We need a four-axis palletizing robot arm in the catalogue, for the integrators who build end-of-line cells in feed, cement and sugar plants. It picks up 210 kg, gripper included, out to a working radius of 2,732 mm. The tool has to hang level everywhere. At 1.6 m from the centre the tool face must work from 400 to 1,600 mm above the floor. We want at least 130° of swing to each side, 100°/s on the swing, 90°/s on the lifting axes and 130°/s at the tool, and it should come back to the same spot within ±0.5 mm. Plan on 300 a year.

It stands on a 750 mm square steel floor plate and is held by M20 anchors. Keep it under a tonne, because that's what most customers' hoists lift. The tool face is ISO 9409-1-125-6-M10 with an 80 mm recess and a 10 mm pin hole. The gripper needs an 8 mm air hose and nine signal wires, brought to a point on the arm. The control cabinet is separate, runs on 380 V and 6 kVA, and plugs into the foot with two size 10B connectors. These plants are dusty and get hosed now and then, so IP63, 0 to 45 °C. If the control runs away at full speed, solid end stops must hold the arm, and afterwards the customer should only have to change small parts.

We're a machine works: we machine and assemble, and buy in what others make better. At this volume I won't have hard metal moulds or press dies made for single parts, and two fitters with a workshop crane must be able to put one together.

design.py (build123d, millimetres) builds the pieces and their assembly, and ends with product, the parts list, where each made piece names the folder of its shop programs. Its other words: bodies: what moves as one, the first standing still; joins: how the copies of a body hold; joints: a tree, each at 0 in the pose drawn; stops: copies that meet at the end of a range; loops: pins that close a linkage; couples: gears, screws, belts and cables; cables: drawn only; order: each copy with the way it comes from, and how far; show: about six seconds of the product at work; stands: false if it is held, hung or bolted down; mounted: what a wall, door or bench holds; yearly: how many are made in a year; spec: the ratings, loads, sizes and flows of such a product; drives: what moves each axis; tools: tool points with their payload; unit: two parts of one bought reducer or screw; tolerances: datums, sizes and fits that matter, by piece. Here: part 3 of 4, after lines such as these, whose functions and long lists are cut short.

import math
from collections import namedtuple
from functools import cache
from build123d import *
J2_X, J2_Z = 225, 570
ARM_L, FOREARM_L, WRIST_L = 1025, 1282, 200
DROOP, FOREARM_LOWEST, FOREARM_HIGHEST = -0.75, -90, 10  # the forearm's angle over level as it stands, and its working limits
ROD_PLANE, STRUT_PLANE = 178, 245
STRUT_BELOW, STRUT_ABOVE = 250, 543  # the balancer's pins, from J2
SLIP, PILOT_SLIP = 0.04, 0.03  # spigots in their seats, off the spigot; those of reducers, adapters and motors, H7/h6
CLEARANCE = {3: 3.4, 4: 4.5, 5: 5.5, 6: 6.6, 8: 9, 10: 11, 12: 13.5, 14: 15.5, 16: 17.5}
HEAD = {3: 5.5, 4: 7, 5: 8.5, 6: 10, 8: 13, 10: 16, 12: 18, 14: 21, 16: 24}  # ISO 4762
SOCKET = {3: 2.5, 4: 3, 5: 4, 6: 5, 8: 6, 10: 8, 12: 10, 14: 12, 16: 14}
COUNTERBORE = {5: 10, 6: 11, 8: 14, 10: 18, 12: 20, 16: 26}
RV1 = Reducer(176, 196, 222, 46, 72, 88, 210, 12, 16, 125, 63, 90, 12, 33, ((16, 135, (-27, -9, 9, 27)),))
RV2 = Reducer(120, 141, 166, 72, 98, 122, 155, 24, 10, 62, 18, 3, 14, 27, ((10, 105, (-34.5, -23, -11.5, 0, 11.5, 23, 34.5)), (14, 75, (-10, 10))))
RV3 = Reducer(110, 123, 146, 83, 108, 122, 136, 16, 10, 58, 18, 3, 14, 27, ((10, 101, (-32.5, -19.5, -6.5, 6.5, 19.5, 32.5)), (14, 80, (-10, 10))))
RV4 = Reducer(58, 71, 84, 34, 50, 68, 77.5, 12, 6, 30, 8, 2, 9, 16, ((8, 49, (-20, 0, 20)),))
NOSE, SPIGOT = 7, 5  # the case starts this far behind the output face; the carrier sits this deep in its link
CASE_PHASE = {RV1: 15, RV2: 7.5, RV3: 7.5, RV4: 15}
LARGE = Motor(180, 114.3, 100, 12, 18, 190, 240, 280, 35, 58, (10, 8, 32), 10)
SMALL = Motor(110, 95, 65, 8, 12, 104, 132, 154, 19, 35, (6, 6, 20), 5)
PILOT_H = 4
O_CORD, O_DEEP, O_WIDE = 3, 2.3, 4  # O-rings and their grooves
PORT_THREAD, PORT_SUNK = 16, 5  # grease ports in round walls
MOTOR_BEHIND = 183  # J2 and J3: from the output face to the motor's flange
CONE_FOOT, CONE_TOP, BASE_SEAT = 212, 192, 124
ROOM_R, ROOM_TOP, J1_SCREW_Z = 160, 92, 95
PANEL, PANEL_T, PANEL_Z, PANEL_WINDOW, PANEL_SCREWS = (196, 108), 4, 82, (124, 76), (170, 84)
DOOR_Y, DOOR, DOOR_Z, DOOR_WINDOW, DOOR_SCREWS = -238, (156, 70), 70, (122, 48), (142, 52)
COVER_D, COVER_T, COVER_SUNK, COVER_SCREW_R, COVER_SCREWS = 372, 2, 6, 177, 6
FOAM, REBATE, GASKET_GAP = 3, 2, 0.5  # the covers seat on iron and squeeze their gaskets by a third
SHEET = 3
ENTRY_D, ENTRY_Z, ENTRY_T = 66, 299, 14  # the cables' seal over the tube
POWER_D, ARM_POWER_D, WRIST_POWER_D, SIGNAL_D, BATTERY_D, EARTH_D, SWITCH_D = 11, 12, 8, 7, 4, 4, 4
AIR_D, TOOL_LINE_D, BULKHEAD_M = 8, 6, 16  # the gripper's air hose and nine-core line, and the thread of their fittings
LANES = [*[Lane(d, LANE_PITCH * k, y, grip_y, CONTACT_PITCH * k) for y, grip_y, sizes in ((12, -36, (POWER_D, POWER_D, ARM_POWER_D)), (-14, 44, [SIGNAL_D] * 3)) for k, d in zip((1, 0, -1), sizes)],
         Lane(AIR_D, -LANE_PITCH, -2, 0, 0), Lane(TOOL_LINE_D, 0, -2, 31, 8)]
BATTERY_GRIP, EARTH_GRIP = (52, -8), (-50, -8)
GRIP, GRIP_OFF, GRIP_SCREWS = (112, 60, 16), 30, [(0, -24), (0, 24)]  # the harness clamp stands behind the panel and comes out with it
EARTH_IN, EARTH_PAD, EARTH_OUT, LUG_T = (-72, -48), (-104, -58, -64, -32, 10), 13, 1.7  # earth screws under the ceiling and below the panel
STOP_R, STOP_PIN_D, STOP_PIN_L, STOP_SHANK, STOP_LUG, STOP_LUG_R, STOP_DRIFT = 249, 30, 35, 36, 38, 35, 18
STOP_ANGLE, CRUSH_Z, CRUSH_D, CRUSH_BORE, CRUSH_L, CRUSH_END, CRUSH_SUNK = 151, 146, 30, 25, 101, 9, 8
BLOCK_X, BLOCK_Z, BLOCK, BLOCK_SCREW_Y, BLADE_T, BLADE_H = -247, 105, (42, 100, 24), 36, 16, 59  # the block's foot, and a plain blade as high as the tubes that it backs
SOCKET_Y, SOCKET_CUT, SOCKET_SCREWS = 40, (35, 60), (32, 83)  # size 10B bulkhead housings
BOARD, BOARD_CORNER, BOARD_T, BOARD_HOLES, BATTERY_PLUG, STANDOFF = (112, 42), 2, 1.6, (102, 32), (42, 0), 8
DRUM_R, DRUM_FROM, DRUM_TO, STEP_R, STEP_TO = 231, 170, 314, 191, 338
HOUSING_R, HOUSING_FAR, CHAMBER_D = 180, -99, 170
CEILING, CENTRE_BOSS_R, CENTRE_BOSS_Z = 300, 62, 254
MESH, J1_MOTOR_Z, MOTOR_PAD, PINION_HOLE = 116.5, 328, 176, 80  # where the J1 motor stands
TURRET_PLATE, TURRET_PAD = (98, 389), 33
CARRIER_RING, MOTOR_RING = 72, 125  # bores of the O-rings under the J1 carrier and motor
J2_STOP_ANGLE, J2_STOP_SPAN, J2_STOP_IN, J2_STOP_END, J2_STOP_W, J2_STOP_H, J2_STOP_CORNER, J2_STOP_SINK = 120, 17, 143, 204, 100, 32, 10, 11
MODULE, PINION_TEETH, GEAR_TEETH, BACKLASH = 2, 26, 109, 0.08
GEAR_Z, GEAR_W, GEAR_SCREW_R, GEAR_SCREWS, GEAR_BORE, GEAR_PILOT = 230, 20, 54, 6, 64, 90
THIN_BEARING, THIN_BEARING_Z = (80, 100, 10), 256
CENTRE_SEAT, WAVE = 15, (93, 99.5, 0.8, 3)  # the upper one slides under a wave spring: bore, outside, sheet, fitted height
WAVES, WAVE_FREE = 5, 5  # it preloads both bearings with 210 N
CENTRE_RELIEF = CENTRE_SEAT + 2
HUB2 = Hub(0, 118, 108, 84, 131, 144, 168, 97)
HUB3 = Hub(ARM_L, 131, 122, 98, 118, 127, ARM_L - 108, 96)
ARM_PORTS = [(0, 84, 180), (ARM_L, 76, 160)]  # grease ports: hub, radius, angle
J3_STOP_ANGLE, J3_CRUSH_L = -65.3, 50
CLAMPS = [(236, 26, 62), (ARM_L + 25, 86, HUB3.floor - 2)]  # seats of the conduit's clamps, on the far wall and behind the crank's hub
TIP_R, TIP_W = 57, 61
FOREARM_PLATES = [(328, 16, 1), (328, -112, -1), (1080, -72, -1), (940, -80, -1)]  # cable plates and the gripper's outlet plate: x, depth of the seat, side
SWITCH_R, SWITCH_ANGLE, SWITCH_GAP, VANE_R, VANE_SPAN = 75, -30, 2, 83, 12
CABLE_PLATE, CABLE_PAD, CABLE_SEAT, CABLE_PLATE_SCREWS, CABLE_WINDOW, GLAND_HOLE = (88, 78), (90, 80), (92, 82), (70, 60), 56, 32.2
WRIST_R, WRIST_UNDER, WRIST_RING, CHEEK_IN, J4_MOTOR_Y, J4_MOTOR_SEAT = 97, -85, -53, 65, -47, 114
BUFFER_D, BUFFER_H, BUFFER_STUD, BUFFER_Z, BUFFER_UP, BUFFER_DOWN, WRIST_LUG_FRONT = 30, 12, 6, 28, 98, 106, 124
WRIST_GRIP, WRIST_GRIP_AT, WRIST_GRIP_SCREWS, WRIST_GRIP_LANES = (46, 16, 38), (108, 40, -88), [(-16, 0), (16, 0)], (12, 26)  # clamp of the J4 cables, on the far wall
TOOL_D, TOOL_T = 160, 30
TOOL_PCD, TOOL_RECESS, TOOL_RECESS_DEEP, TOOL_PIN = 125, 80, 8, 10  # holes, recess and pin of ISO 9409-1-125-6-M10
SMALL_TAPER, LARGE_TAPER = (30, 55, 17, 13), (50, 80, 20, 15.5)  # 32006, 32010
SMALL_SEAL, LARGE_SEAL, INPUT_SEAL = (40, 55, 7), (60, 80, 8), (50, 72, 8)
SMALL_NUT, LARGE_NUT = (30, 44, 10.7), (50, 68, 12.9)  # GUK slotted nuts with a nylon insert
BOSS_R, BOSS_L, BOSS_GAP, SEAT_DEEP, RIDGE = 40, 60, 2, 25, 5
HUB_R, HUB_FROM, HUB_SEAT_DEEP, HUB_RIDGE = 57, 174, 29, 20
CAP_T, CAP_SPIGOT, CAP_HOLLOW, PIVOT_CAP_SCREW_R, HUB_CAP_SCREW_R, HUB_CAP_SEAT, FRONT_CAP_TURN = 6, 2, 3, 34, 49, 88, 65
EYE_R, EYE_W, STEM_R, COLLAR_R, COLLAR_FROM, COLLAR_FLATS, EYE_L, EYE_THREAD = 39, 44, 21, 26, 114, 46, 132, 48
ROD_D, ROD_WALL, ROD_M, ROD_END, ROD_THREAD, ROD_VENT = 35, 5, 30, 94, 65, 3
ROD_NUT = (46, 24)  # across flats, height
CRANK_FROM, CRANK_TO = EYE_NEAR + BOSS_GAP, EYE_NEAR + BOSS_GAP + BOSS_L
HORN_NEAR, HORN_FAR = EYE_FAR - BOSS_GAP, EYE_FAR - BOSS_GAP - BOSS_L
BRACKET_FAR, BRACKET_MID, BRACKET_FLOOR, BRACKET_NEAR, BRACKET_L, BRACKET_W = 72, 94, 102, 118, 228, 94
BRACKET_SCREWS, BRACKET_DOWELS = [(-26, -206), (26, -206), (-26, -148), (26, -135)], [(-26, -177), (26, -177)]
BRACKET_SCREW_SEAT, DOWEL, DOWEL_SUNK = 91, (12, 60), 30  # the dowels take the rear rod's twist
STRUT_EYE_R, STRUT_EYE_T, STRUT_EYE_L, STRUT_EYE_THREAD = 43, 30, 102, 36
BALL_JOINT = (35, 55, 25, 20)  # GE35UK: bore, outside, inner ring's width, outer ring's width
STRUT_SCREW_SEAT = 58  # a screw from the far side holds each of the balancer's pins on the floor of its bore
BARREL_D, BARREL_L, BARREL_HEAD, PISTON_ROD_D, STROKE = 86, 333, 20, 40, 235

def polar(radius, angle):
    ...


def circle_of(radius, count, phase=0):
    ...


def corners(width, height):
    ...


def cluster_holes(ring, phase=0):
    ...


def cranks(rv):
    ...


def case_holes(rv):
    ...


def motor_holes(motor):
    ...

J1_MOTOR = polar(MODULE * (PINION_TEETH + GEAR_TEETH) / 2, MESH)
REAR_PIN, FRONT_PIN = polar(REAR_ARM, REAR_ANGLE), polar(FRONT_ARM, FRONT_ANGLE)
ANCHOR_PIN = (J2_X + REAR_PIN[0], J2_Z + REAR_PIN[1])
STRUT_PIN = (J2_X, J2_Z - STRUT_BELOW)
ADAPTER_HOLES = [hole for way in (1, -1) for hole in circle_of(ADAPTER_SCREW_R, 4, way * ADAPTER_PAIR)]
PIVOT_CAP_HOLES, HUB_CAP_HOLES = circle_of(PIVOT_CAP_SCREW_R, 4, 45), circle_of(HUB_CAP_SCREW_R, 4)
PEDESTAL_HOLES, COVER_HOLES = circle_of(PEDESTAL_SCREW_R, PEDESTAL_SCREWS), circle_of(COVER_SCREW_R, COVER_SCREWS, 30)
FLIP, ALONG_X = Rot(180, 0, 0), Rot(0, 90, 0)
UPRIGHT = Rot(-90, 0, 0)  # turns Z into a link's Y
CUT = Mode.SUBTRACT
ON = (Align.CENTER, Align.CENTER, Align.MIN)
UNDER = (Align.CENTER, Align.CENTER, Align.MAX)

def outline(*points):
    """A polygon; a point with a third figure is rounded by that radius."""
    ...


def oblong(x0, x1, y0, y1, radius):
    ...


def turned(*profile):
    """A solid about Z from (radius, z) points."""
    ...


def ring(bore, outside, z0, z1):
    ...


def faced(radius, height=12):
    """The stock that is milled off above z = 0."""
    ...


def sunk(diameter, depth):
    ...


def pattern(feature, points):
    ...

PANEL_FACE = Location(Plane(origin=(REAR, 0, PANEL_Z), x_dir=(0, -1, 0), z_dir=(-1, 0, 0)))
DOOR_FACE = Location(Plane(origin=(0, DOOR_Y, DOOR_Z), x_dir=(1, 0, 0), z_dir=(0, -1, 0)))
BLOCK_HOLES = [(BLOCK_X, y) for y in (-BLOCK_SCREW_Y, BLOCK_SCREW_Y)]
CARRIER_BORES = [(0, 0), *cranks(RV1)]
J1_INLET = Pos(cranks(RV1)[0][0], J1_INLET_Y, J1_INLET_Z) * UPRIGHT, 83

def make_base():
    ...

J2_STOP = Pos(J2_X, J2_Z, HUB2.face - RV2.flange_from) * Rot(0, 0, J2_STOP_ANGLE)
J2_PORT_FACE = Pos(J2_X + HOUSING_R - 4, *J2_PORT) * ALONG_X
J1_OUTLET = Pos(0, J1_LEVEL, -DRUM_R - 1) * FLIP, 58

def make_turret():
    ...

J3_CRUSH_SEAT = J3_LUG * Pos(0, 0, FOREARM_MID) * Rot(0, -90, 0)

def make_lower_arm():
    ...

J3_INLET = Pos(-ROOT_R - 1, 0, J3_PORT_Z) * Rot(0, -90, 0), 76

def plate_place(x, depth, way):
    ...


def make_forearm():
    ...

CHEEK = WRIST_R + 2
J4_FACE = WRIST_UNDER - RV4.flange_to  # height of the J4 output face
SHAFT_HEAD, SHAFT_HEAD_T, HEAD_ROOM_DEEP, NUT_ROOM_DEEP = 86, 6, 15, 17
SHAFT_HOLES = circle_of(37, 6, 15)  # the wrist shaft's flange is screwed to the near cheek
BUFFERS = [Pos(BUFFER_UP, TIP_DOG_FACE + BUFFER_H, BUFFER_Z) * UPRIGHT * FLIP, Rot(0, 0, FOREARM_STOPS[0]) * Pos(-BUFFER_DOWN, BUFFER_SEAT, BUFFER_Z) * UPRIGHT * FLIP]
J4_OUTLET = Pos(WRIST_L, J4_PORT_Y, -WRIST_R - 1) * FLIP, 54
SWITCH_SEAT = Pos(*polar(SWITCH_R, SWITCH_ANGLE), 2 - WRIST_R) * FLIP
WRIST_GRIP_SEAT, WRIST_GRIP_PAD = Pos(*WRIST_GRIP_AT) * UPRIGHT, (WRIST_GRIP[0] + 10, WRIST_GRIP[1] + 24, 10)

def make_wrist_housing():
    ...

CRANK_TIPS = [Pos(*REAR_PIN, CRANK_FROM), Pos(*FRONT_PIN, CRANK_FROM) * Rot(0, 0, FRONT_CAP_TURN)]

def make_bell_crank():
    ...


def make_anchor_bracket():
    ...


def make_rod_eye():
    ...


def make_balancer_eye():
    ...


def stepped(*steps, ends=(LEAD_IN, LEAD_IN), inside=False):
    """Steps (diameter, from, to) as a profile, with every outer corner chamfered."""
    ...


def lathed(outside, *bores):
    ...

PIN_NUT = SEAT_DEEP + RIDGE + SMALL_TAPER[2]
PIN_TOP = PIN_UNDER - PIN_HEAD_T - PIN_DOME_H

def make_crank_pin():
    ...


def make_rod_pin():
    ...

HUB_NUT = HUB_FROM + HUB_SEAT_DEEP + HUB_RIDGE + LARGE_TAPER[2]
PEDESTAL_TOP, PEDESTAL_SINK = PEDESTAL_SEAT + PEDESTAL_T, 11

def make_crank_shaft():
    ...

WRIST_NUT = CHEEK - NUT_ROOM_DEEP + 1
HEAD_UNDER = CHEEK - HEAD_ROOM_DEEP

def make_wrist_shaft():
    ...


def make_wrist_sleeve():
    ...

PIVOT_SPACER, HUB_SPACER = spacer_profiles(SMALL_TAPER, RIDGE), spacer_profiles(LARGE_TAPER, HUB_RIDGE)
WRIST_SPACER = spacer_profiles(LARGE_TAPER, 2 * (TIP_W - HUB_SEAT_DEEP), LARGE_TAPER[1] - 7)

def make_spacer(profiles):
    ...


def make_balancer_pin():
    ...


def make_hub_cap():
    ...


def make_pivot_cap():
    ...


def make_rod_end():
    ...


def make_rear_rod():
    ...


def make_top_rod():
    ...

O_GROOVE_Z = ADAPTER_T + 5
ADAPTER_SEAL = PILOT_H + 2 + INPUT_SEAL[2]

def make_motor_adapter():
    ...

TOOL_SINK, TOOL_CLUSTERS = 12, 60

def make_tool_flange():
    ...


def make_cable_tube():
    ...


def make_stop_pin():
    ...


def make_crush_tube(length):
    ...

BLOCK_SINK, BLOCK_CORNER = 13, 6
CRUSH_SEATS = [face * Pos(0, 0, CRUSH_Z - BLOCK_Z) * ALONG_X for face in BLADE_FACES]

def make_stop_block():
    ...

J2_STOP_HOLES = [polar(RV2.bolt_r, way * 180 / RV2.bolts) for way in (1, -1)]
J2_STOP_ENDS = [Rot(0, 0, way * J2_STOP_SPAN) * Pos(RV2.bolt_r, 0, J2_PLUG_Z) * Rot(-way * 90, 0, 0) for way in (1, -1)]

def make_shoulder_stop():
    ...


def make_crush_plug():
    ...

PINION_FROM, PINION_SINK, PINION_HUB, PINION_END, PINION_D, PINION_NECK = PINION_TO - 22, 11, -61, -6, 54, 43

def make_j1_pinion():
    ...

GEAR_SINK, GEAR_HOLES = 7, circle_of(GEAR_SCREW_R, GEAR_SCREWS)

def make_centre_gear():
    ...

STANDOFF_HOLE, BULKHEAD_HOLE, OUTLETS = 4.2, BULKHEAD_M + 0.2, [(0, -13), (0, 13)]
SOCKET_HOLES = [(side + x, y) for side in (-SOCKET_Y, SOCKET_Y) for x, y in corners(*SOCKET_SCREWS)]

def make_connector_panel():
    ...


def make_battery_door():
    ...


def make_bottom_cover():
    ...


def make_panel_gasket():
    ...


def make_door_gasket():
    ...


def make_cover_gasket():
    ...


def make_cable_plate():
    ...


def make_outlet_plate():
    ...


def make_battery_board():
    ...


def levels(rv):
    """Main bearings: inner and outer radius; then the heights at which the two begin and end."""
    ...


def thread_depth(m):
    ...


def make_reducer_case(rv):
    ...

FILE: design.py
def make_reducer_carrier(rv):
    inner, _, a, b, c, d = levels(rv)
    r = rv.carrier - PILOT_SLIP / 2
    with BuildPart() as carrier:
        add([turned((rv.centre, 0), (r - 0.5, 0), (r, 0.5), (r, a), (inner, a), (inner, b), (rv.centre, b)),
             turned((rv.centre, c), (inner, c), (inner, d), (r, d), (r, rv.length), (rv.centre, rv.length)),
             *pattern(faced(0.2 * rv.carrier, c - b).moved(Pos(0, 0, b)), circle_of(0.65 * rv.carrier, 3))])
        add(pattern(faced(0.11 * rv.carrier, rv.length), cranks(rv)), mode=CUT)
        if rv is RV1:
            add(sunk(THIN_BEARING[1], 11).moved(Pos(0, 0, rv.length)), mode=CUT)
        else:
            add(pattern(faced(rv.orbit - rv.sun + 1.5, rv.planet_z + rv.planet_t + 1), cranks(rv)), mode=CUT)
        for holes in rv.rings:
            add(pattern(faced(holes[0] / 2, thread_depth(holes[0])), cluster_holes(holes)), mode=CUT)
    return carrier.part


def make_main_bearing(rv, outside):
    """One ring of an angular contact bearing; the inner one carries the row of balls."""
    inner, outer, a, b, _, _ = levels(rv)
    middle, ball = (inner + outer) / 2, 0.3 * min(outer - inner, b - a)
    with BuildPart() as part:
        add(ring(2 * middle + ball, 2 * outer, 0, b - a) if outside else ring(2 * inner, 2 * middle - ball, 0, b - a))
        with Locations((0, 0, (b - a) / 2)):
            Torus(middle, ball + 0.04 * outside, mode=CUT if outside else Mode.ADD)
    return part.part


def disc_places(rv):
    _, _, _, b, c, _ = levels(rv)
    throw = 0.01 * rv.carrier
    return [(throw, b), (-throw, (b + c) / 2 + 0.5)], (c - b) / 2 - 0.5


def make_cycloid_disc(rv):
    places, thick = disc_places(rv)
    throw = places[0][0]
    with BuildPart() as disc:
        with BuildSketch():
            Circle(rv.carrier + 0.5 - throw)
            Circle(rv.centre + 2 * throw, mode=CUT)
            with Locations(*circle_of(0.65 * rv.carrier, 3)):
                Circle(0.2 * rv.carrier + 2 * throw, mode=CUT)
            with Locations(*cranks(rv)):
                Circle(0.16 * rv.carrier, mode=CUT)
        extrude(amount=thick)
    return disc.part


def make_reducer_crankshaft(rv):
    """With its two eccentrics and its planet gear."""
    places, thick = disc_places(rv)
    ends = (4, rv.planet_z) if rv is RV1 else (rv.planet_z, rv.length - 4)
    with BuildPart() as shaft:
        add(faced(0.11 * rv.carrier, ends[1] - ends[0]).moved(Pos(0, 0, ends[0])))
        add([faced(0.16 * rv.carrier, thick).moved(Pos(throw, 0, z)) for throw, z in places])
        add(faced(rv.orbit - rv.sun - 0.2, rv.planet_t).moved(Pos(0, 0, rv.planet_z)))
    return shaft.part


def motor_face(rv):
    return J4_MOTOR_Y - J4_FACE if rv is RV4 else MOTOR_BEHIND


def input_screw_seat(rv):
    return 8 if rv is RV4 else 15


def make_input_gear(rv, motor):
    """Sun, stem, and the sleeve that is keyed to the motor's shaft."""
    face, sun_to = motor_face(rv), rv.planet_z + rv.planet_t
    floor, sleeve, top = face - motor.shaft_l, rv.centre - 2, face - PILOT_H - 1
    with BuildPart() as gear:
        add(turned((COUNTERBORE[motor.end_m] / 2, rv.planet_z), (rv.sun, rv.planet_z), (rv.sun, sun_to), (0.85 * rv.sun, sun_to), (0.85 * rv.sun, floor - 8), (sleeve, floor - 8), (sleeve, top - 1), (sleeve - 1, top),
                   (motor.shaft / 2, top), (motor.shaft / 2, floor), (CLEARANCE[motor.end_m] / 2, floor), (CLEARANCE[motor.end_m] / 2, input_screw_seat(rv)), (COUNTERBORE[motor.end_m] / 2, input_screw_seat(rv))))
        with Locations((0, 0, floor + 2)):
            Box(motor.shaft / 2 + 0.42 * motor.key[1] + 0.2, motor.key[0], motor.shaft_l, align=(Align.MIN, Align.CENTER, Align.MIN), mode=CUT)
    return gear.part


def make_hollow_input_gear():
    top = GEAR_Z - BASE_SEAT
    with BuildPart() as gear:
        add(turned((GEAR_BORE / 2, RV1.length - 11), (THIN_BEARING[0] / 2, RV1.length - 11), (THIN_BEARING[0] / 2, RV1.length - 1), (43, RV1.length - 1), (43, RV1.planet_z), (RV1.sun, RV1.planet_z),
                   (RV1.sun, top), (GEAR_PILOT / 2, top), (GEAR_PILOT / 2, top - 5), (GEAR_BORE / 2, top - 5)))
        with Locations((0, 0, top)):
            add(pattern(sunk(6, 14), GEAR_HOLES), mode=CUT)
    return gear.part


def output_seal(rv):
    return 2 * rv.carrier - PILOT_SLIP, 2 * levels(rv)[1], round(0.09 * rv.length)


# ---- Servo motors, bought: the flange lies on z = 0, the shaft points to -z, the plugs to +x

def motor_bearing(motor):
    return motor.shaft + 5, round(2 * motor.shaft + 6), round(0.085 * motor.frame)


def motor_bearing_places(motor):
    return 4, motor.body - 4 - motor_bearing(motor)[2]


def winding(motor):
    """Radius of the air gap and of the stack, and the heights between which they lie."""
    return round(0.29 * motor.frame), round(0.44 * motor.frame), motor.flange + 12, motor.body - motor.flange - 12


def plugs(motor):
    """Power and encoder plug: where the cable leaves, its height, and the plug's radius."""
    return (0.66 * motor.frame, 0.8 * motor.body, 0.08 * motor.frame), (0.46 * motor.frame + 8, (motor.brake + motor.length) / 2, 0.055 * motor.frame + 1)


def make_motor_housing(motor):
    half, (_, stack, _, _), (_, seat, width) = motor.frame / 2, winding(motor), motor_bearing(motor)
    brake, cap_r = 0.42 * motor.frame, 0.27 * motor.frame + 4
    with BuildPart() as housing:
        with BuildSketch():
            Rectangle(motor.frame, motor.frame)
            chamfer(vertices(), 0.09 * motor.frame)
            with Locations(*motor_holes(motor)):
                Circle(CLEARANCE[motor.bolt_m] / 2, mode=CUT)
        extrude(amount=motor.flange)
        with BuildSketch(Plane.XY.offset(motor.flange)):
            Rectangle(motor.frame - 2, motor.frame - 2)
            chamfer(vertices(), motor.frame - 2 - math.sqrt(2) * (motor.bolt_r - HEAD[motor.bolt_m] / 2 - 3))
        extrude(amount=motor.body - motor.flange)
        add(turned((0, -PILOT_H), (motor.pilot / 2 - 0.5, -PILOT_H), (motor.pilot / 2 - PILOT_SLIP / 2, 0.5 - PILOT_H), (motor.pilot / 2 - PILOT_SLIP / 2, 1), (brake, motor.body - 1), (brake, motor.brake, 3), (cap_r, motor.brake), (cap_r, motor.length, 4), (0, motor.length)))
        for (tip, z, radius), root in zip(plugs(motor), (half - 4, cap_r - 3)):
            add(faced(radius, tip - root).moved(Pos(root, 0, z) * ALONG_X))
        front, rear = motor_bearing_places(motor)
        add(turned((0, -PILOT_H), (motor.shaft / 2 + 0.5, -PILOT_H), (motor.shaft / 2 + 0.5, front - 2), (seat / 2 - 3, front - 2), (seat / 2 - 3, front), (seat / 2, front), (seat / 2, front + width + 2), (stack, front + width + 2),
                   (stack, rear - 2), (seat / 2, rear - 2), (seat / 2, rear + width), (seat / 2 - 3, rear + width), (seat / 2 - 3, motor.body), (brake - 4, motor.body), (brake - 4, motor.brake - 4), (cap_r - 4, motor.brake - 4),
                   (cap_r - 4, motor.length - 3), (0, motor.length - 3)), mode=CUT)
    return housing.part


def make_motor_stator(motor):
    gap, stack, z0, z1 = winding(motor)
    with BuildPart() as stator:
        add(turned((gap + 0.6, z0), (gap + 3, z0), (gap + 3, z0 - 7, 3), (stack - 5, z0 - 7, 3), (stack - 5, z0), (stack, z0), (stack, z1), (stack - 5, z1), (stack - 5, z1 + 7, 3), (gap + 3, z1 + 7, 3), (gap + 3, z1), (gap + 0.6, z1)))
    return stator.part


def key_place(motor):
    """The key lies along the shaft on its +x side."""
    return Pos(motor.shaft / 2 - 0.6 * motor.key[1], 0, -motor.shaft_l / 2 - 2) * ALONG_X


def make_motor_rotor(motor):
    (gap, _, z0, z1), (journal, _, width), (front, rear) = winding(motor), motor_bearing(motor), motor_bearing_places(motor)
    with BuildPart() as rotor:
        add(lathed(stepped((motor.shaft, -motor.shaft_l, front), (journal, front, front + width), (journal + 6, front + width, z0), (2 * gap, z0, z1), (journal + 6, z1, rear), (journal, rear, rear + width),
                           (motor.shaft, rear + width, motor.brake - 6), (10, motor.brake - 6, motor.length - 10))))
        add(ring(motor.shaft - 2, 0.7 * motor.frame - 10, motor.brake - 16, motor.brake - 12))  # brake disc
        add(faced(motor.end_m / 2, 2.4 * motor.end_m).moved(Pos(0, 0, -motor.shaft_l)), mode=CUT)
        add(make_key(motor).moved(key_place(motor)), mode=CUT)
    return rotor.part


def make_motor_brake(motor):
    """Coil body and pressure plates round the disc."""
    r, rim = 0.42 * motor.frame - 4, 0.35 * motor.frame - 3
    with BuildPart() as brake:
        add(turned((motor.shaft / 2 + 3, motor.body), (r, motor.body), (r, motor.brake - 7), (motor.shaft / 2 + 3, motor.brake - 7), (motor.shaft / 2 + 3, motor.brake - 11.8), (rim, motor.brake - 11.8),
                   (rim, motor.brake - 16.2), (motor.shaft / 2 + 3, motor.brake - 16.2)))
    return brake.part


def make_motor_encoder(motor):
    with BuildPart() as encoder:
        add(ring(10.4, 0.54 * motor.frame, motor.brake - 2, motor.brake + 1))
        add(ring(10.4, 40, motor.brake, motor.length - 7))
    return encoder.part


def make_key(motor):
    with BuildPart() as key:
        with BuildSketch():
            SlotOverall(motor.key[2], motor.key[0])
        extrude(amount=motor.key[1])
    return key.part


# ---- Bearings, seals, balancer and fittings, bought

def make_ball_ring(size, outside):
    """One ring of a ball bearing; the inner one carries the row of balls."""
    bore, outer, width = size
    middle, ball = (bore + outer) / 4, 0.26 * min((outer - bore) / 2, width)
    with BuildPart() as part:
        add(ring(2 * middle + 1.2 * ball, outer, 0, width) if outside else ring(bore, 2 * middle - 1.2 * ball, 0, width))
        with Locations((0, 0, width / 2)):
            Torus(middle, ball + 0.04 * outside, mode=CUT if outside else Mode.ADD)
    return part.part


def make_wave_spring():
    """At its fitted height."""
    bore, outside, sheet, high = WAVE
    rims = [Edge.make_spline([(*polar(d / 2, a), (high - sheet) / 2 * (1 + math.cos(math.radians(WAVES * a)))) for a in range(0, 360, 6)], periodic=True) for d in (bore, outside)]
    with BuildPart() as spring:
        extrude(Face.make_surface_from_curves(*rims), sheet, dir=(0, 0, 1))
    return spring.part


def make_taper_ring(size, outside):
    """The cup's back lies on z = 0; the cone carries its rollers, drawn as one."""
    bore, outer, width, cup = size
    race = lambda z: outer / 2 - 5.4 + 0.28 * z
    with BuildPart() as part:
        if outside:
            add(turned((race(0), 0), (outer / 2, 0, 1), (outer / 2, cup), (race(cup), cup)))
        else:
            rib = bore / 2 + 5.5
            add(turned((bore / 2, 0), (bore / 2 + 3, 0), (bore / 2 + 3, 2), (race(2) - 0.04, 2), (race(cup) - 0.04, cup), (rib, cup + 2), (rib, width), (bore / 2, width, 1)))
    return part.part


def make_ball_joint_ring(outside):
    bore, outer, inner_w, outer_w = BALL_JOINT
    with BuildPart() as part:
        if outside:
            Cylinder(outer / 2, outer_w)
            Sphere(23.54, mode=CUT)
        else:
            Sphere(23.5)
            Box(outer, outer, inner_w, mode=Mode.INTERSECT)
            Hole(bore / 2)
    return part.part


def make_shaft_seal(size):
    """The air side lies on z = 0."""
    r, outer, w = size[0] / 2, size[1] / 2, size[2]
    room = outer - r
    with BuildPart() as seal:
        add(turned((r + 0.2 * room, 0), (outer, 0), (outer, w), (r + 0.72 * room, w), (r + 0.72 * room, 0.3 * w), (r + 0.4 * room, 0.3 * w), (r + 0.4 * room, 0.95 * w), (r + 0.2 * room, 0.95 * w), (r - 0.5, 0.72 * w), (r + 0.2 * room, 0.28 * w)))
    return seal.part


def make_o_ring(bore):
    with BuildPart() as part:
        Torus((bore + O_CORD) / 2, O_CORD / 2)
    return part.part


def spigot_o_ring(seat):
    """As it lies stretched on the floor of its groove."""
    return make_o_ring(seat - 2 * O_DEEP)


def make_slotted_nut(size):
    thread, outer, height = size
    with BuildPart() as nut:
        add(turned((thread / 2, 0), (outer / 2 - 3.5, 0), (outer / 2, 2), (outer / 2, height), (thread / 2, height)))
        with PolarLocations(outer / 2, 4):
            Box(4, 5, height, align=ON, mode=CUT)
    return nut.part


def make_rod_nut():
    flats, height = ROD_NUT
    with BuildPart() as nut:
        with BuildSketch():
            RegularPolygon(flats / 2, 6, major_radius=False)
        extrude(amount=height)
        add(turned((ROD_M / 2, 0), (flats / 2 - 1, 0), (flats / 2 + 5, 3.5), (flats / 2 + 5, height - 3.5), (flats / 2 - 1, height), (ROD_M / 2, height)), mode=Mode.INTERSECT)
    return nut.part


# the gas spring: z counts up from the lower pin
STRUT_L, STUD_L = STRUT_BELOW + STRUT_ABOVE, 32
BARREL_TOP = STRUT_L - STRUT_EYE_L - BARREL_HEAD
BARREL_END = BARREL_TOP - BARREL_L
GAS_BORE, GLAND_L, PISTON_L, SPARE = 66, 50, 30, 2


def make_balancer_barrel():
    with BuildPart() as barrel:
        add(turned((PISTON_ROD_D / 2 + 0.05, BARREL_END), (BARREL_D / 2, BARREL_END, 1), (BARREL_D / 2, BARREL_TOP), (0, BARREL_TOP), (0, BARREL_END + GLAND_L + PISTON_L + STROKE),
                   (GAS_BORE / 2, BARREL_END + GLAND_L + PISTON_L + STROKE), (GAS_BORE / 2, BARREL_END + GLAND_L), (PISTON_ROD_D / 2 + 0.05, BARREL_END + GLAND_L)))
    return barrel.part


def make_balancer_head():
    with BuildPart() as head:
        add(lathed(stepped((BARREL_D + 1, BARREL_TOP, BARREL_TOP + BARREL_HEAD), (ROD_M, BARREL_TOP + BARREL_HEAD, BARREL_TOP + BARREL_HEAD + STUD_L))))
    return head.part


def make_balancer_rod():
    piston = BARREL_END + GLAND_L + SPARE
    with BuildPart() as rod:
        add(lathed(stepped((ROD_M, STRUT_EYE_L - STUD_L, STRUT_EYE_L), (PISTON_ROD_D, STRUT_EYE_L, piston), (GAS_BORE - 0.1, piston, piston + PISTON_L))))
    return rod.part


def hexagon(flats, z0, z1):
    return Solid.extrude(outline(*circle_of(flats / math.sqrt(3), 6, 30)).moved(Pos(0, 0, z0)), (0, 0, z1 - z0))


@cache
def make_cap_screw(m, length):
    with BuildPart() as screw:
        add(turned((0, -length), (m / 2 - 0.6, -length), (m / 2, 0.6 - length), (m / 2, 0), (HEAD[m] / 2, 0), (HEAD[m] / 2, 0.9 * m), (0.44 * HEAD[m], m), (0, m)))
        add(hexagon(SOCKET[m], 0.45 * m, m), mode=CUT)
    return screw.part


@cache
def make_button_screw(m, length):
    with BuildPart() as screw:
        add(turned((0, -length), (m / 2 - 0.6, -length), (m / 2, 0.6 - length), (m / 2, 0), (0.95 * m, 0), (0.95 * m, 0.25 * m, 0.15 * m), (0.38 * m, 0.55 * m), (0, 0.55 * m)))
        add(hexagon(0.6 * m, 0.2 * m, m), mode=CUT)
    return screw.part


@cache
def make_countersunk_screw(m, length):
    with BuildPart() as screw:
        add(turned((0, -length), (m / 2 - 0.5, -length), (m / 2, 0.5 - length), (m / 2, -0.62 * m), (1.12 * m, 0), (0, 0)))
        add(hexagon(2.5, -0.45 * m, 0), mode=CUT)
    return screw.part


def make_dowel():
    """m6, with a thread to draw it by."""
    with BuildPart() as dowel:
        add(lathed(stepped((DOWEL[0] + 0.015, 0, DOWEL[1]))))
        with Locations((0, 0, DOWEL[1])):
            Hole(3, 12)
    return dowel.part


def make_grease_nipple():
    with BuildPart() as nipple:
        add([turned((0, -5.5), (4.4, -5.5), (5, -4.9), (5, 1), (3, 3), (2.45, 4.4), (2.45, 5.8), (3.25, 6.8), (3.25, 7.9), (1.6, 10.5), (0, 10.5)), hexagon(11, 0, 3)])
        add(sunk(2.5, 8).moved(Pos(0, 0, 2)), mode=CUT)
    return nipple.part


def make_grease_plug():
    with BuildPart() as plug:
        add(sunk(10, 8))
        add(hexagon(5, -4, 0), mode=CUT)
    return plug.part


def make_buffer():
    with BuildPart() as buffer:
        add(turned((0, -BUFFER_STUD), (3, -BUFFER_STUD), (3, 0), (BUFFER_D / 2, 0), (BUFFER_D / 2, BUFFER_H, 2), (0, BUFFER_H)))
    return buffer.part


SWITCH_L, SWITCH_IN = 50, WRIST_R - 2 - TIP_W - SWITCH_GAP


def make_limit_switch():
    """z = 0 is the seat of its nut."""
    with BuildPart() as switch:
        add(lathed(stepped((12, -SWITCH_IN, SWITCH_L - SWITCH_IN - 6), (10, SWITCH_L - SWITCH_IN - 6, SWITCH_L - SWITCH_IN), ends=(0.5, 0.5))))
    return switch.part


BULKHEAD_IN, BULKHEAD_OUT = 18, 16


def bulkhead(front, bore):
    """z = 0 is the outer face of its sheet."""
    with BuildPart() as fitting:
        add([lathed(stepped((BULKHEAD_M, -BULKHEAD_IN, 2), (front, 2, BULKHEAD_OUT), ends=(0.5, 0.5))), hexagon(19, 0, 5)])
        with Locations((0, 0, BULKHEAD_OUT)):
            Hole(bore / 2, 10)
    return fitting.part


def make_air_union():
    with BuildPart() as union:
        add(bulkhead(14, AIR_D))
        Hole(3)
    return union.part


def make_tool_socket():
    return bulkhead(15, 12)


FITTING_BACK, CONDUIT_D = 12, 28.5  # conduit NW23
GLAND, CONDUIT_FITTING = (36, 35), (46, 55)  # across flats, height
ELBOW_GLAND, WRIST_GLAND = ((0, -4, POWER_D), (0, 7, SIGNAL_D)), ((0, -5, WRIST_POWER_D), (0, 5, SIGNAL_D), (8, 0, SWITCH_D))  # x, y and size of their cables

CONDUIT_LINES = ((5.2, 0, ARM_POWER_D), (-7.5, 0, SIGNAL_D), (-2.8, 6.9, AIR_D), (-2.5, -7.4, TOOL_LINE_D))  # they run uncut through the conduit and both its fittings


def make_fitting(size, cables):
    """An M32 cable gland or conduit fitting, whose sealing insert has a hole for each line."""
    flats, height = size
    neck, dome = flats / 2 - 2.4, flats / 2 - 0.5
    with BuildPart() as fitting:
        add([turned((0, -FITTING_BACK), (16, -FITTING_BACK), (16, 2), (neck, 2), (neck, 14), (dome, 14), (dome, height, 5), (0, height)), hexagon(flats, 0, 8), hexagon(flats, 14, height - 9)])
        for x, y, line in cables:
            with Locations((x, y)):
                Hole(line / 2)
    return fitting.part


def make_thin_nut(m, flats, height):
    with BuildPart() as nut:
        add(hexagon(flats, -height, 0))
        Hole(m / 2)
    return nut.part


SOCKET_H, SOCKET_BACK, SOCKET_FLANGE = 28, 16, 4
SOCKET_SEAL, SOCKET_SEAL_W, SOCKET_SEAL_T, SOCKET_GROOVE = (41, 66, 5), 2.5, 1.5, 1.2


def make_socket_gasket():
    with BuildPart() as gasket:
        with BuildSketch():
            RectangleRounded(*SOCKET_SEAL)
            offset(amount=-SOCKET_SEAL_W, mode=CUT)
        extrude(amount=SOCKET_SEAL_T)
    return gasket.part


def make_socket():
    with BuildPart() as socket:
        with BuildSketch():
            RectangleRounded(43, 93, 4)
            with Locations(*corners(*SOCKET_SCREWS)):
                Circle(CLEARANCE[4] / 2, mode=CUT)
        extrude(amount=SOCKET_FLANGE)
        add([Solid.extrude(oblong(-21, 21, -36.5, 36.5, 5), (0, 0, SOCKET_H)), Solid.extrude(oblong(-17, 17, -28.5, 28.5, 2), (0, 0, -SOCKET_BACK))])
        with Locations((0, 0, SOCKET_H)):
            Box(34, 63, 10, align=UNDER, mode=CUT)
        with Locations((0, 0, SOCKET_GROOVE - SOCKET_SEAL_T)):
            add(make_socket_gasket(), mode=CUT)
    return socket.part


CLAMP_H, CLAMP_FOOT = 38, 5


def make_conduit_clamp():
    with BuildPart() as clamp:
        Box(20, 36, CLAMP_H + 9, align=ON)
        with Locations(Pos(0, 0, CLAMP_H) * ALONG_X):
            Cylinder(CONDUIT_D / 2, 20, mode=CUT)
        with Locations((0, 0, CLAMP_H + 9)):
            CounterBoreHole(CLEARANCE[6] / 2, COUNTERBORE[6] / 2, CLAMP_H + 9 - CLAMP_FOOT)
    return clamp.part


def make_cable_entry():
    with BuildPart() as entry:
        add(faced(ENTRY_D / 2 + 0.2, ENTRY_T))
        for lane in LANES:
            with Locations((lane.x, lane.y)):
                Hole(lane.d / 2)
    return entry.part


def make_harness_clamp():
    """Its two posts stand under z = 0, the back of the panel."""
    with BuildPart() as clamp:
        with Locations((0, 0, -GRIP_OFF)):
            Box(*GRIP, align=UNDER)
        for size, y, z in [*[(lane.d, lane.grip_y, lane.grip_z) for lane in LANES], (BATTERY_D, *BATTERY_GRIP), (EARTH_D, *EARTH_GRIP)]:
            with Locations((-y, z)):
                Hole(size / 2)
        with Locations(*GRIP_SCREWS):
            Cylinder(5.5, GRIP_OFF, align=UNDER)
            Hole(CLEARANCE[6] / 2)
    return clamp.part


def make_wrist_cable_clamp():
    with BuildPart() as clamp:
        Box(*WRIST_GRIP, align=ON)
        for z, (_, _, size) in zip(WRIST_GRIP_LANES, WRIST_GLAND):
            with Locations(Pos(0, 0, z) * UPRIGHT):
                Hole(size / 2)
        with Locations(*WRIST_GRIP_SCREWS):
            Hole(CLEARANCE[6] / 2)
    return clamp.part


LUG_END, LUG_TUBE, SERRATED_T = 18, 5.5, 0.7


def make_earth_lug():
    with BuildPart() as lug:
        extrude(oblong(-5, 5, -5, 5, 4.5), LUG_T, dir=(0, 0, 1))
        extrude(oblong(3, 12, -2, 2, 0.5), LUG_T, dir=(0, 0, 1))
        add(ring(3.8, LUG_TUBE, 10, LUG_END).moved(Pos(0, 0, LUG_TUBE / 2) * ALONG_X))
        Hole(3.2)
    return lug.part


def make_serrated_washer():
    """Its teeth are left out."""
    with BuildPart() as washer:
        add(ring(6.4, 11, 0, SERRATED_T))
    return washer.part


STANDOFF_THREAD = 4


def make_standoff():
    """The head that is clinched into the sheet is left out."""
    with BuildPart() as standoff:
        Cylinder(STANDOFF_HOLE / 2, STANDOFF, align=ON)
        with Locations((0, 0, STANDOFF)):
            Hole(1.5, STANDOFF_THREAD)
    return standoff.part


# ---- Where everything stands

def side(x, z, turn=0):
    return Location((x, 0, z), (90, 0, 0)) * Rot(0, 0, turn)


def up(z):
    return Pos(0, 0, z)


def spread(frame, points, part):
    return [frame * Pos(x, y) * part for x, y in points]


TURRET, SHOULDER, ARM = side(0, 0), side(J2_X, J2_Z), side(J2_X, J2_Z, 90)
ELBOW, FOREARM = side(J2_X, J2_Z + ARM_L), side(J2_X, J2_Z + ARM_L, DROOP)
WRIST = ELBOW * Pos(*polar(FOREARM_L, DROOP))
BRACKET = side(*ANCHOR_PIN)
J4 = WRIST * Pos(WRIST_L, J4_FACE) * UPRIGHT
TOOL_FACE = J4 * up(SPIGOT - TOOL_T)

# each reducer's carrier and case, and each motor's flange and shaft
CARRIER = {RV1: up(BASE_SEAT), RV2: ARM * up(HUB2.face) * FLIP, RV3: ARM * Pos(ARM_L, 0, HUB3.face) * FLIP, RV4: J4 * Rot(0, 0, TOOL_CLUSTERS)}
CASE = {RV1: up(BASE_SEAT) * Rot(0, 0, CASE_PHASE[RV1]), RV2: SHOULDER * up(HUB2.face) * Rot(0, 0, CASE_PHASE[RV2]) * FLIP,
        RV3: FOREARM * up(HUB3.face) * Rot(0, 0, CASE_PHASE[RV3]) * FLIP, RV4: J4 * Rot(0, 0, CASE_PHASE[RV4])}
ADAPTERS = [SHOULDER * up(HUB2.face - MOTOR_BEHIND), FOREARM * up(HUB3.face - MOTOR_BEHIND)]
CENTRE_GEAR = up(GEAR_Z) * Rot(0, 0, MESH)
MOTORS = [Pos(*J1_MOTOR, J1_MOTOR_Z) * Rot(0, 0, 90), ADAPTERS[0] * FLIP * Rot(0, 0, 180), ADAPTERS[1] * FLIP]
SHAFTS = [Pos(*J1_MOTOR, J1_MOTOR_Z) * Rot(0, 0, MESH + 180 + 180 / PINION_TEETH), *MOTORS[1:]]
WRIST_MOTOR = J4 * up(motor_face(RV4)) * Rot(0, 0, 180)

# rod pivots: at the bracket and the wrist, then at the crank's rear and front tip
PIVOTS = [BRACKET * up(HORN_NEAR) * FLIP, WRIST * Pos(*FRONT_PIN, HORN_NEAR) * FLIP, *[ELBOW * tip for tip in CRANK_TIPS]]
PIVOT_CAPS = [pivot * up(length) for pivot, length in zip(PIVOTS, (HORN_NEAR - BRACKET_FAR, BOSS_L, BOSS_L, BOSS_L))]
SMALL_TAPERS = [pivot * seat for pivot in PIVOTS for seat in (up(SEAT_DEEP) * FLIP, up(SEAT_DEEP + RIDGE))]
SMALL_SEALS = [*[pivot * up(0.5 + SMALL_SEAL[2]) * FLIP for pivot in PIVOTS[:2]], *[pivot * up(0.5) for pivot in PIVOTS[2:]]]
LARGE_TAPERS = [ELBOW * up(HUB_FROM + HUB_SEAT_DEEP) * FLIP, ELBOW * up(HUB_FROM + HUB_SEAT_DEEP + HUB_RIDGE), WRIST * up(TIP_W - HUB_SEAT_DEEP), WRIST * FLIP * up(TIP_W - HUB_SEAT_DEEP)]
LARGE_SEALS = [ELBOW * up(HUB_FROM + 0.5), WRIST * up(TIP_W - 0.5) * FLIP, WRIST * up(0.5 - TIP_W), up(CENTRE_BOSS_Z + CENTRE_RELIEF + 9) * FLIP]
HUB_CAPS = [ELBOW * up(CRANK_TO), WRIST * up(CHEEK), WRIST * FLIP * up(CHEEK)]
REAR_ROD, TOP_ROD = BRACKET * Rot(0, 0, 90) * up(ROD_PLANE), ELBOW * Pos(*FRONT_PIN, ROD_PLANE) * Rot(0, 0, DROOP)
EYES = [REAR_ROD, TOP_ROD * Pos(FOREARM_L, 0) * Rot(0, 0, 180), REAR_ROD * Pos(ARM_L, 0) * Rot(0, 0, 180), TOP_ROD]
STRUT_PINS = [side(*STRUT_PIN), side(J2_X, J2_Z + STRUT_ABOVE, 20)]
STRUT = side(*STRUT_PIN, 90) * up(STRUT_PLANE)
STRUT_EYES = [STRUT, STRUT * Pos(STRUT_L, 0) * Rot(0, 0, 180)]
*PLATES, OUTLET = [TURRET * Pos(*TURRET_PLATE, TURRET_PAD), *[FOREARM * plate_place(*plate) for plate in FOREARM_PLATES]]
BULKHEADS = [PANEL_FACE, *[OUTLET * Pos(*place) for place in OUTLETS]]
SHOULDER_STOP = TURRET * J2_STOP
J2_FREE_HOLES = [hole for hole in case_holes(RV2) if Vector(hole).get_angle(Vector(polar(1, J2_STOP_ANGLE))) > J2_STOP_SPAN]
BOARD_FACE = DOOR_FACE * up(SHEET) * FLIP
STOP_BLOCK, STOP = Pos(BLOCK_X, 0, BLOCK_Z), Pos(STOP_R, 0, DRUM_FROM)
EARTHS = [Pos(*EARTH_IN, J1_SCREW_Z) * Rot(0, 180, 0), PANEL_FACE * Pos(0, EARTH_OUT - PANEL_Z)]
EARTH_SEATS = [EARTHS[0] * up(LUG_T), EARTHS[1]]
PORTS = [TURRET * J2_PORT_FACE, *[ARM * Pos(x, 0, hub.floor - 1) * Pos(*polar(r, a)) for (x, r, a), hub in zip(ARM_PORTS, (HUB2, HUB3))],
         *[link * port[0] * up(-PORT_SUNK) for link, port in ((Location(), J1_INLET), (TURRET, J1_OUTLET), (FOREARM, J3_INLET), (WRIST, J4_OUTLET))], TOOL_FACE * up(TOOL_RECESS_DEEP) * FLIP]


def main_bearings(rv, outside):
    part = make_main_bearing(rv, outside)
    return [CARRIER[rv] * up(z) * part for z in levels(rv)[2::2]]


def discs(rv):
    part = make_cycloid_disc(rv)
    return [CARRIER[rv] * Pos(throw, 0, z) * part for throw, z in disc_places(rv)[0]]


def seal_of(rv):
    return CASE[rv] * up(NOSE + 1) * make_shaft_seal(output_seal(rv))


def o_ring_of(rv):
    return CASE[rv] * up(rv.flange_to + 5 + O_WIDE / 2) * spigot_o_ring(2 * rv.case)


def case_screws(rv, length, sink=0):
    return spread(CASE[rv] * up(rv.flange_from + sink) * FLIP, circle_of(rv.bolt_r, rv.bolts), make_cap_screw(rv.bolt_m, length))


def carrier_screws(rv, grip, length, which=0):
    return spread(CARRIER[rv] * up(-grip) * FLIP, cluster_holes(rv.rings[which]), make_cap_screw(rv.rings[which][0], length))


def each(frames, part):
    return [frame * part for frame in frames]


def motor_bearings(frames, motor, outside):
    return each([frame * up(z) for frame in frames for z in motor_bearing_places(motor)], make_ball_ring(motor_bearing(motor), outside))


if __name__ == "__main__":
    cap_screw, plate_screw = make_countersunk_screw(4, 12), make_button_screw(5, 10)
    pivot_cap = make_pivot_cap()

    assembly = Compound(children=[
        Location() * make_base(),  # Base-1
        Location() * make_cable_tube(),  # Cable tube-1
        STOP_BLOCK * make_stop_block(),  # Stop block-1
        *spread(up(BLOCK_Z + BLOCK[2] - BLOCK_SINK), BLOCK_HOLES, make_cap_screw(12, 35)),  # Stop block screw, thread lock
        *each([STOP_BLOCK * seat for seat in CRUSH_SEATS], make_crush_tube(CRUSH_L)),  # Crush tube
        PANEL_FACE * up(-REBATE) * make_panel_gasket(),  # Panel gasket-1
        PANEL_FACE * make_connector_panel(),  # Connector panel-1
        *spread(PANEL_FACE * up(PANEL_T), corners(*PANEL_SCREWS), make_button_screw(6, 12)),  # Panel screw, thread lock
        *spread(PANEL_FACE * up(PANEL_T + SOCKET_GROOVE - SOCKET_SEAL_T), ((-SOCKET_Y, 0), (SOCKET_Y, 0)), make_socket_gasket()),  # Socket gasket
        PANEL_FACE * Pos(SOCKET_Y, 0, PANEL_T) * make_socket(),  # Power socket-1
        PANEL_FACE * Pos(-SOCKET_Y, 0, PANEL_T) * make_socket(),  # Signal socket-1
        *spread(PANEL_FACE * up(PANEL_T + SOCKET_FLANGE), SOCKET_HOLES, make_cap_screw(4, 8)),  # Socket screw, thread lock
        EARTHS[0] * make_earth_lug(),  # Earth lug-1
        *each(EARTH_SEATS, make_serrated_washer()),  # Earth washer
        *each([seat * up(SERRATED_T) for seat in EARTH_SEATS], make_cap_screw(6, 10)),  # Earth screw
        PANEL_FACE * make_harness_clamp(),  # Harness clamp-1
        *spread(PANEL_FACE * up(-GRIP_OFF - GRIP[2]) * FLIP, GRIP_SCREWS, make_cap_screw(6, 50)),  # Harness clamp screw, thread lock
        *each([BULKHEADS[0] * up(PANEL_T), BULKHEADS[1] * up(SHEET)], make_air_union()),  # Air union
        *each(BULKHEADS, make_thin_nut(BULKHEAD_M, 19, 4)),  # Bulkhead nut
        DOOR_FACE * up(-REBATE) * make_door_gasket(),  # Door gasket-1
        DOOR_FACE * make_battery_door(),  # Battery door-1
        *spread(DOOR_FACE * up(SHEET), corners(*DOOR_SCREWS), plate_screw),  # Door screw, thread lock
        *spread(BOARD_FACE, corners(*BOARD_HOLES), make_standoff()),  # Standoff
        BOARD_FACE * up(STANDOFF) * make_battery_board(),  # Battery board-1
        *spread(BOARD_FACE * up(STANDOFF + BOARD_T), corners(*BOARD_HOLES), make_cap_screw(3, 5)),  # Board screw
        up(COVER_SUNK + REBATE - FOAM) * make_cover_gasket(),  # Cover gasket-1
        up(COVER_SUNK - COVER_T) * make_bottom_cover(),  # Bottom cover-1
        *spread(up(COVER_SUNK - COVER_T) * FLIP, COVER_HOLES, plate_screw),  # Bottom cover screw, thread lock

        CASE[RV1] * make_reducer_case(RV1),  # J1 reducer case-1
        CARRIER[RV1] * make_reducer_carrier(RV1),  # J1 reducer carrier-1
        *main_bearings(RV1, True),  # J1 main bearing outer ring
        *main_bearings(RV1, False),  # J1 main bearing inner ring
        *discs(RV1),  # J1 cycloid disc
        *spread(CARRIER[RV1], cranks(RV1), make_reducer_crankshaft(RV1)),  # J1 planet crankshaft
        seal_of(RV1),  # J1 output seal-1
        o_ring_of(RV1),  # J1 O-ring-1
        *spread(up(BASE_SEAT - O_DEEP / 2), CARRIER_BORES, make_o_ring(CARRIER_RING)),  # Carrier O-ring
        MOTORS[0] * up(-O_DEEP / 2) * make_o_ring(MOTOR_RING),  # Motor O-ring-1
        CARRIER[RV1] * Rot(0, 0, MESH) * make_hollow_input_gear(),  # J1 input gear-1
        CARRIER[RV1] * up(RV1.length - 11) * make_ball_ring(THIN_BEARING, True),  # J1 input bearing outer ring-1
        CARRIER[RV1] * up(RV1.length - 11) * make_ball_ring(THIN_BEARING, False),  # J1 input bearing inner ring-1
        *carrier_screws(RV1, BASE_SEAT - J1_SCREW_Z, 50),  # J1 carrier screw
        *case_screws(RV1, 50),  # J1 case screw
        CENTRE_GEAR * make_centre_gear(),  # Centre gear-1
        *spread(CENTRE_GEAR * up(GEAR_W - GEAR_SINK), GEAR_HOLES, make_cap_screw(6, 25)),  # Centre gear screw, thread lock
        up(THIN_BEARING_Z) * make_ball_ring(THIN_BEARING, True),  # Centre bearing outer ring-1
        up(THIN_BEARING_Z) * make_ball_ring(THIN_BEARING, False),  # Centre bearing inner ring-1
        up(THIN_BEARING_Z + THIN_BEARING[2]) * make_wave_spring(),  # Wave spring washer-1
        SHAFTS[0] * make_j1_pinion(),  # J1 pinion-1
        SHAFTS[0] * up(PINION_FROM + PINION_SINK) * FLIP * make_cap_screw(10, 50),  # Pinion screw, thread lock-1
        TURRET * make_turret(),  # Turret-1
        up(ENTRY_Z) * make_cable_entry(),  # Cable entry-1
        STOP * make_stop_pin(),  # Stop pin-1

        *each(MOTORS, make_motor_housing(LARGE)),  # Servo motor housing
        *each(MOTORS, make_motor_stator(LARGE)),  # Servo motor stator
        *each(SHAFTS, make_motor_rotor(LARGE)),  # Servo motor rotor
        *each(MOTORS, make_motor_brake(LARGE)),  # Servo motor brake
        *each(MOTORS, make_motor_encoder(LARGE)),  # Servo motor encoder
        *motor_bearings(MOTORS, LARGE, True),  # Servo motor bearing outer ring
        *motor_bearings(MOTORS, LARGE, False),  # Servo motor bearing inner ring
        *each([shaft * key_place(LARGE) for shaft in SHAFTS], make_key(LARGE)),  # Motor key
        *[screw for motor in MOTORS for screw in spread(motor * up(LARGE.flange), motor_holes(LARGE), make_cap_screw(12, 35))],  # Motor screw
        *each(ADAPTERS, make_motor_adapter()),  # Motor adapter
        *each([adapter * up(ADAPTER_SEAL - INPUT_SEAL[2]) for adapter in ADAPTERS], make_shaft_seal(INPUT_SEAL)),  # Input seal
        *each([adapter * up(O_GROOVE_Z + O_WIDE / 2) for adapter in ADAPTERS], spigot_o_ring(CHAMBER_D)),  # Adapter O-ring
        *[screw for adapter in ADAPTERS for screw in spread(adapter * FLIP, ADAPTER_HOLES, make_cap_screw(10, 35))],  # Adapter screw
        *each([shaft * up(input_screw_seat(RV2) - MOTOR_BEHIND) * FLIP for shaft in SHAFTS[1:]], make_cap_screw(10, 130)),  # Input gear screw, thread lock
        *each(PORTS, make_grease_plug()),  # Grease plug

        CASE[RV2] * make_reducer_case(RV2),  # J2 reducer case-1
        CARRIER[RV2] * make_reducer_carrier(RV2),  # J2 reducer carrier-1
        *main_bearings(RV2, True),  # J2 main bearing outer ring
        *main_bearings(RV2, False),  # J2 main bearing inner ring
        *discs(RV2),  # J2 cycloid disc
        *spread(CARRIER[RV2], cranks(RV2), make_reducer_crankshaft(RV2)),  # J2 planet crankshaft
        seal_of(RV2),  # J2 output seal-1
        o_ring_of(RV2),  # J2 O-ring-1
        SHAFTS[1] * up(-MOTOR_BEHIND) * make_input_gear(RV2, LARGE),  # J2 input gear-1
        *spread(SHOULDER * up(HUB2.face - RV2.flange_from), J2_FREE_HOLES, make_cap_screw(10, 45)),  # J2 case screw
        SHOULDER_STOP * make_shoulder_stop(),  # Shoulder stop-1
        *spread(SHOULDER_STOP * up(J2_STOP_H - J2_STOP_SINK), J2_STOP_HOLES, make_cap_screw(10, 65)),  # Shoulder stop screw
        *each([SHOULDER_STOP * end for end in J2_STOP_ENDS], make_crush_plug()),  # Crush plug
        *carrier_screws(RV2, HUB2.seat - HUB2.face, 40),  # J2 carrier screw
        *carrier_screws(RV2, HUB2.seat - HUB2.face, 45, 1),  # J2 inner screw
        ARM * make_lower_arm(),  # Lower arm-1
        ARM * J3_CRUSH_SEAT * make_crush_tube(J3_CRUSH_L),  # Elbow crush tube-1
        *each([ARM * Pos(*seat) for seat in CLAMPS], make_conduit_clamp()),  # Conduit clamp
        *each([ARM * Pos(*seat) * up(CLAMP_FOOT) for seat in CLAMPS], make_cap_screw(6, 12)),  # Clamp screw

        CASE[RV3] * make_reducer_case(RV3),  # J3 reducer case-1
        CARRIER[RV3] * make_reducer_carrier(RV3),  # J3 reducer carrier-1
        *main_bearings(RV3, True),  # J3 main bearing outer ring
        *main_bearings(RV3, False),  # J3 main bearing inner ring
        *discs(RV3),  # J3 cycloid disc
        *spread(CARRIER[RV3], cranks(RV3), make_reducer_crankshaft(RV3)),  # J3 planet crankshaft
        seal_of(RV3),  # J3 output seal-1
        o_ring_of(RV3),  # J3 O-ring-1
        SHAFTS[2] * up(-MOTOR_BEHIND) * make_input_gear(RV3, LARGE),  # J3 input gear-1
        *case_screws(RV3, 45),  # J3 case screw
        *carrier_screws(RV3, HUB3.seat - HUB3.face, 40),  # J3 carrier screw
        *carrier_screws(RV3, HUB3.seat - HUB3.face, 45, 1),  # J3 inner screw
        FOREARM * make_forearm(),  # Forearm-1
        *each(PLATES, make_cable_plate()),  # Cable plate
        OUTLET * make_outlet_plate(),  # Outlet plate-1
        BULKHEADS[2] * up(SHEET) * make_tool_socket(),  # Tool socket-1
        *[screw for plate in (*PLATES, OUTLET) for screw in spread(plate * up(SHEET), corners(*CABLE_PLATE_SCREWS), plate_screw)],  # Cable plate screw, thread lock
        *each([plate * up(SHEET) for plate in PLATES[:2]], make_fitting(CONDUIT_FITTING, CONDUIT_LINES)),  # Conduit fitting
        PLATES[2] * up(SHEET) * make_fitting(GLAND, ELBOW_GLAND),  # Elbow gland-1
        PLATES[3] * up(SHEET) * make_fitting(GLAND, WRIST_GLAND),  # Wrist gland-1
        *each(PLATES, make_thin_nut(32, 41, 7)),  # Gland nut

        WRIST * make_wrist_housing(),  # Wrist housing-1
        WRIST * make_wrist_shaft(),  # Wrist shaft-1
        *spread(WRIST * up(HEAD_UNDER + SHAFT_HEAD_T), SHAFT_HOLES, make_cap_screw(6, 16)),  # Wrist shaft screw, thread lock
        WRIST * up(HUB_SEAT_DEEP - TIP_W) * make_spacer(WRIST_SPACER),  # Wrist spacer-1
        WRIST * make_wrist_sleeve(),  # Wrist sleeve-1
        *each([WRIST * seat for seat in BUFFERS], make_buffer()),  # Stop buffer
        WRIST * SWITCH_SEAT * make_limit_switch(),  # Proximity switch-1
        WRIST * SWITCH_SEAT * FLIP * make_thin_nut(12, 17, 4),  # Switch nut-1
        WRIST * WRIST_GRIP_SEAT * make_wrist_cable_clamp(),  # Wrist cable clamp-1
        *spread(WRIST * WRIST_GRIP_SEAT * up(WRIST_GRIP[2]), WRIST_GRIP_SCREWS, make_cap_screw(6, 50)),  # Wrist clamp screw
        CASE[RV4] * make_reducer_case(RV4),  # J4 reducer case-1
        CARRIER[RV4] * make_reducer_carrier(RV4),  # J4 reducer carrier-1
        *main_bearings(RV4, True),  # J4 main bearing outer ring
        *main_bearings(RV4, False),  # J4 main bearing inner ring
        *discs(RV4),  # J4 cycloid disc
        *spread(CARRIER[RV4], cranks(RV4), make_reducer_crankshaft(RV4)),  # J4 planet crankshaft
        seal_of(RV4),  # J4 output seal-1
        o_ring_of(RV4),  # J4 O-ring-1
        WRIST_MOTOR * up(-motor_face(RV4)) * make_input_gear(RV4, SMALL),  # J4 input gear-1
        J4 * up(input_screw_seat(RV4)) * FLIP * make_cap_screw(5, 55),  # J4 input gear screw, thread lock-1
        *case_screws(RV4, 20, 7),  # J4 case screw
        *carrier_screws(RV4, TOOL_T - SPIGOT - TOOL_SINK, 25),  # J4 carrier screw
        TOOL_FACE * make_tool_flange(),  # Tool flange-1
        WRIST_MOTOR * make_motor_housing(SMALL),  # Wrist motor housing-1
        WRIST_MOTOR * make_motor_stator(SMALL),  # Wrist motor stator-1
        WRIST_MOTOR * make_motor_rotor(SMALL),  # Wrist motor rotor-1
        WRIST_MOTOR * make_motor_brake(SMALL),  # Wrist motor brake-1
        WRIST_MOTOR * make_motor_encoder(SMALL),  # Wrist motor encoder-1
        *motor_bearings([WRIST_MOTOR], SMALL, True),  # Wrist motor bearing outer ring
        *motor_bearings([WRIST_MOTOR], SMALL, False),  # Wrist motor bearing inner ring
        WRIST_MOTOR * key_place(SMALL) * make_key(SMALL),  # Wrist motor key-1
        *spread(WRIST_MOTOR * up(SMALL.flange), motor_holes(SMALL), make_cap_screw(8, 25)),  # Wrist motor screw, thread lock

        ARM * Pos(ARM_L, 0) * make_crank_shaft(),  # Crank shaft-1
        *spread(ARM * Pos(ARM_L, 0, PEDESTAL_TOP - PEDESTAL_SINK), PEDESTAL_HOLES, make_cap_screw(10, 35)),  # Crank shaft screw
        ELBOW * make_bell_crank(),  # Bell crank-1
        *each(LARGE_TAPERS, make_taper_ring(LARGE_TAPER, True)),  # Hub bearing outer ring
        *each(LARGE_TAPERS, make_taper_ring(LARGE_TAPER, False)),  # Hub bearing inner ring
        ELBOW * up(HUB_FROM + HUB_SEAT_DEEP) * make_spacer(HUB_SPACER),  # Hub spacer-1
        *each(LARGE_SEALS, make_shaft_seal(LARGE_SEAL)),  # Hub seal
        *each([ELBOW * up(HUB_NUT), WRIST * FLIP * up(WRIST_NUT)], make_slotted_nut(LARGE_NUT)),  # Hub lock nut
        *each(HUB_CAPS, make_hub_cap()),  # Hub cap
        *[screw for place in HUB_CAPS for screw in spread(place * up(CAP_T), HUB_CAP_HOLES, cap_screw)],  # Hub cap screw, thread lock
        BRACKET * make_anchor_bracket(),  # Anchor bracket-1
        *spread(BRACKET * up(BRACKET_SCREW_SEAT), BRACKET_SCREWS, make_cap_screw(12, 80)),  # Bracket screw
        *spread(BRACKET * up(TURRET_PAD - DOWEL_SUNK), BRACKET_DOWELS, make_dowel()),  # Bracket dowel
        REAR_ROD * ALONG_X * make_rear_rod(),  # Rear rod-1
        TOP_ROD * ALONG_X * make_top_rod(),  # Top rod-1
        *each([eye * ALONG_X for eye in EYES[:2]], make_rod_end()),  # Rod end
        *each(EYES[:2], make_rod_eye()),  # Rod eye
        *each([eye * Pos(EYE_L, 0) * ALONG_X for eye in EYES[:2]], make_rod_nut()),  # Rod lock nut
        *each([eye * ALONG_X for eye in EYES[2:]], make_rod_end()),  # Left-hand rod end
        *each(EYES[2:], make_rod_eye()),  # Left-hand rod eye
        *each([eye * Pos(EYE_L, 0) * ALONG_X for eye in EYES[2:]], make_rod_nut()),  # Left-hand rod lock nut
        *each(PIVOTS[:2], make_rod_pin()),  # Rod pin
        *each(PIVOTS[2:], make_crank_pin()),  # Crank pin
        *each([pivot * up(PIN_TOP) * FLIP for pivot in PIVOTS[:2]], make_grease_nipple()),  # Grease nipple
        *each(SMALL_TAPERS, make_taper_ring(SMALL_TAPER, True)),  # Pivot bearing outer ring
        *each(SMALL_TAPERS, make_taper_ring(SMALL_TAPER, False)),  # Pivot bearing inner ring
        *each([pivot * up(SEAT_DEEP) for pivot in PIVOTS], make_spacer(PIVOT_SPACER)),  # Pivot spacer
        *each(SMALL_SEALS, make_shaft_seal(SMALL_SEAL)),  # Pivot seal
        *each([pivot * up(PIN_NUT) for pivot in PIVOTS], make_slotted_nut(SMALL_NUT)),  # Pivot lock nut
        *each(PIVOT_CAPS[:2], pivot_cap),  # Pivot cap
        *each(PIVOT_CAPS[2:], pivot_cap),  # Crank tip cap
        *[screw for place in PIVOT_CAPS for screw in spread(place * up(CAP_T), PIVOT_CAP_HOLES, cap_screw)],  # Pivot cap screw, thread lock

        *each(STRUT_PINS, make_balancer_pin()),  # Balancer pin
        *each([pin * up(STRUT_SCREW_SEAT) * FLIP for pin in STRUT_PINS], make_cap_screw(12, 35)),  # Balancer pin screw, thread lock
        *each(STRUT_EYES, make_balancer_eye()),  # Balancer eye
        *each(STRUT_EYES, make_ball_joint_ring(True)),  # Spherical bearing outer ring
        *each(STRUT_EYES, make_ball_joint_ring(False)),  # Spherical bearing inner ring
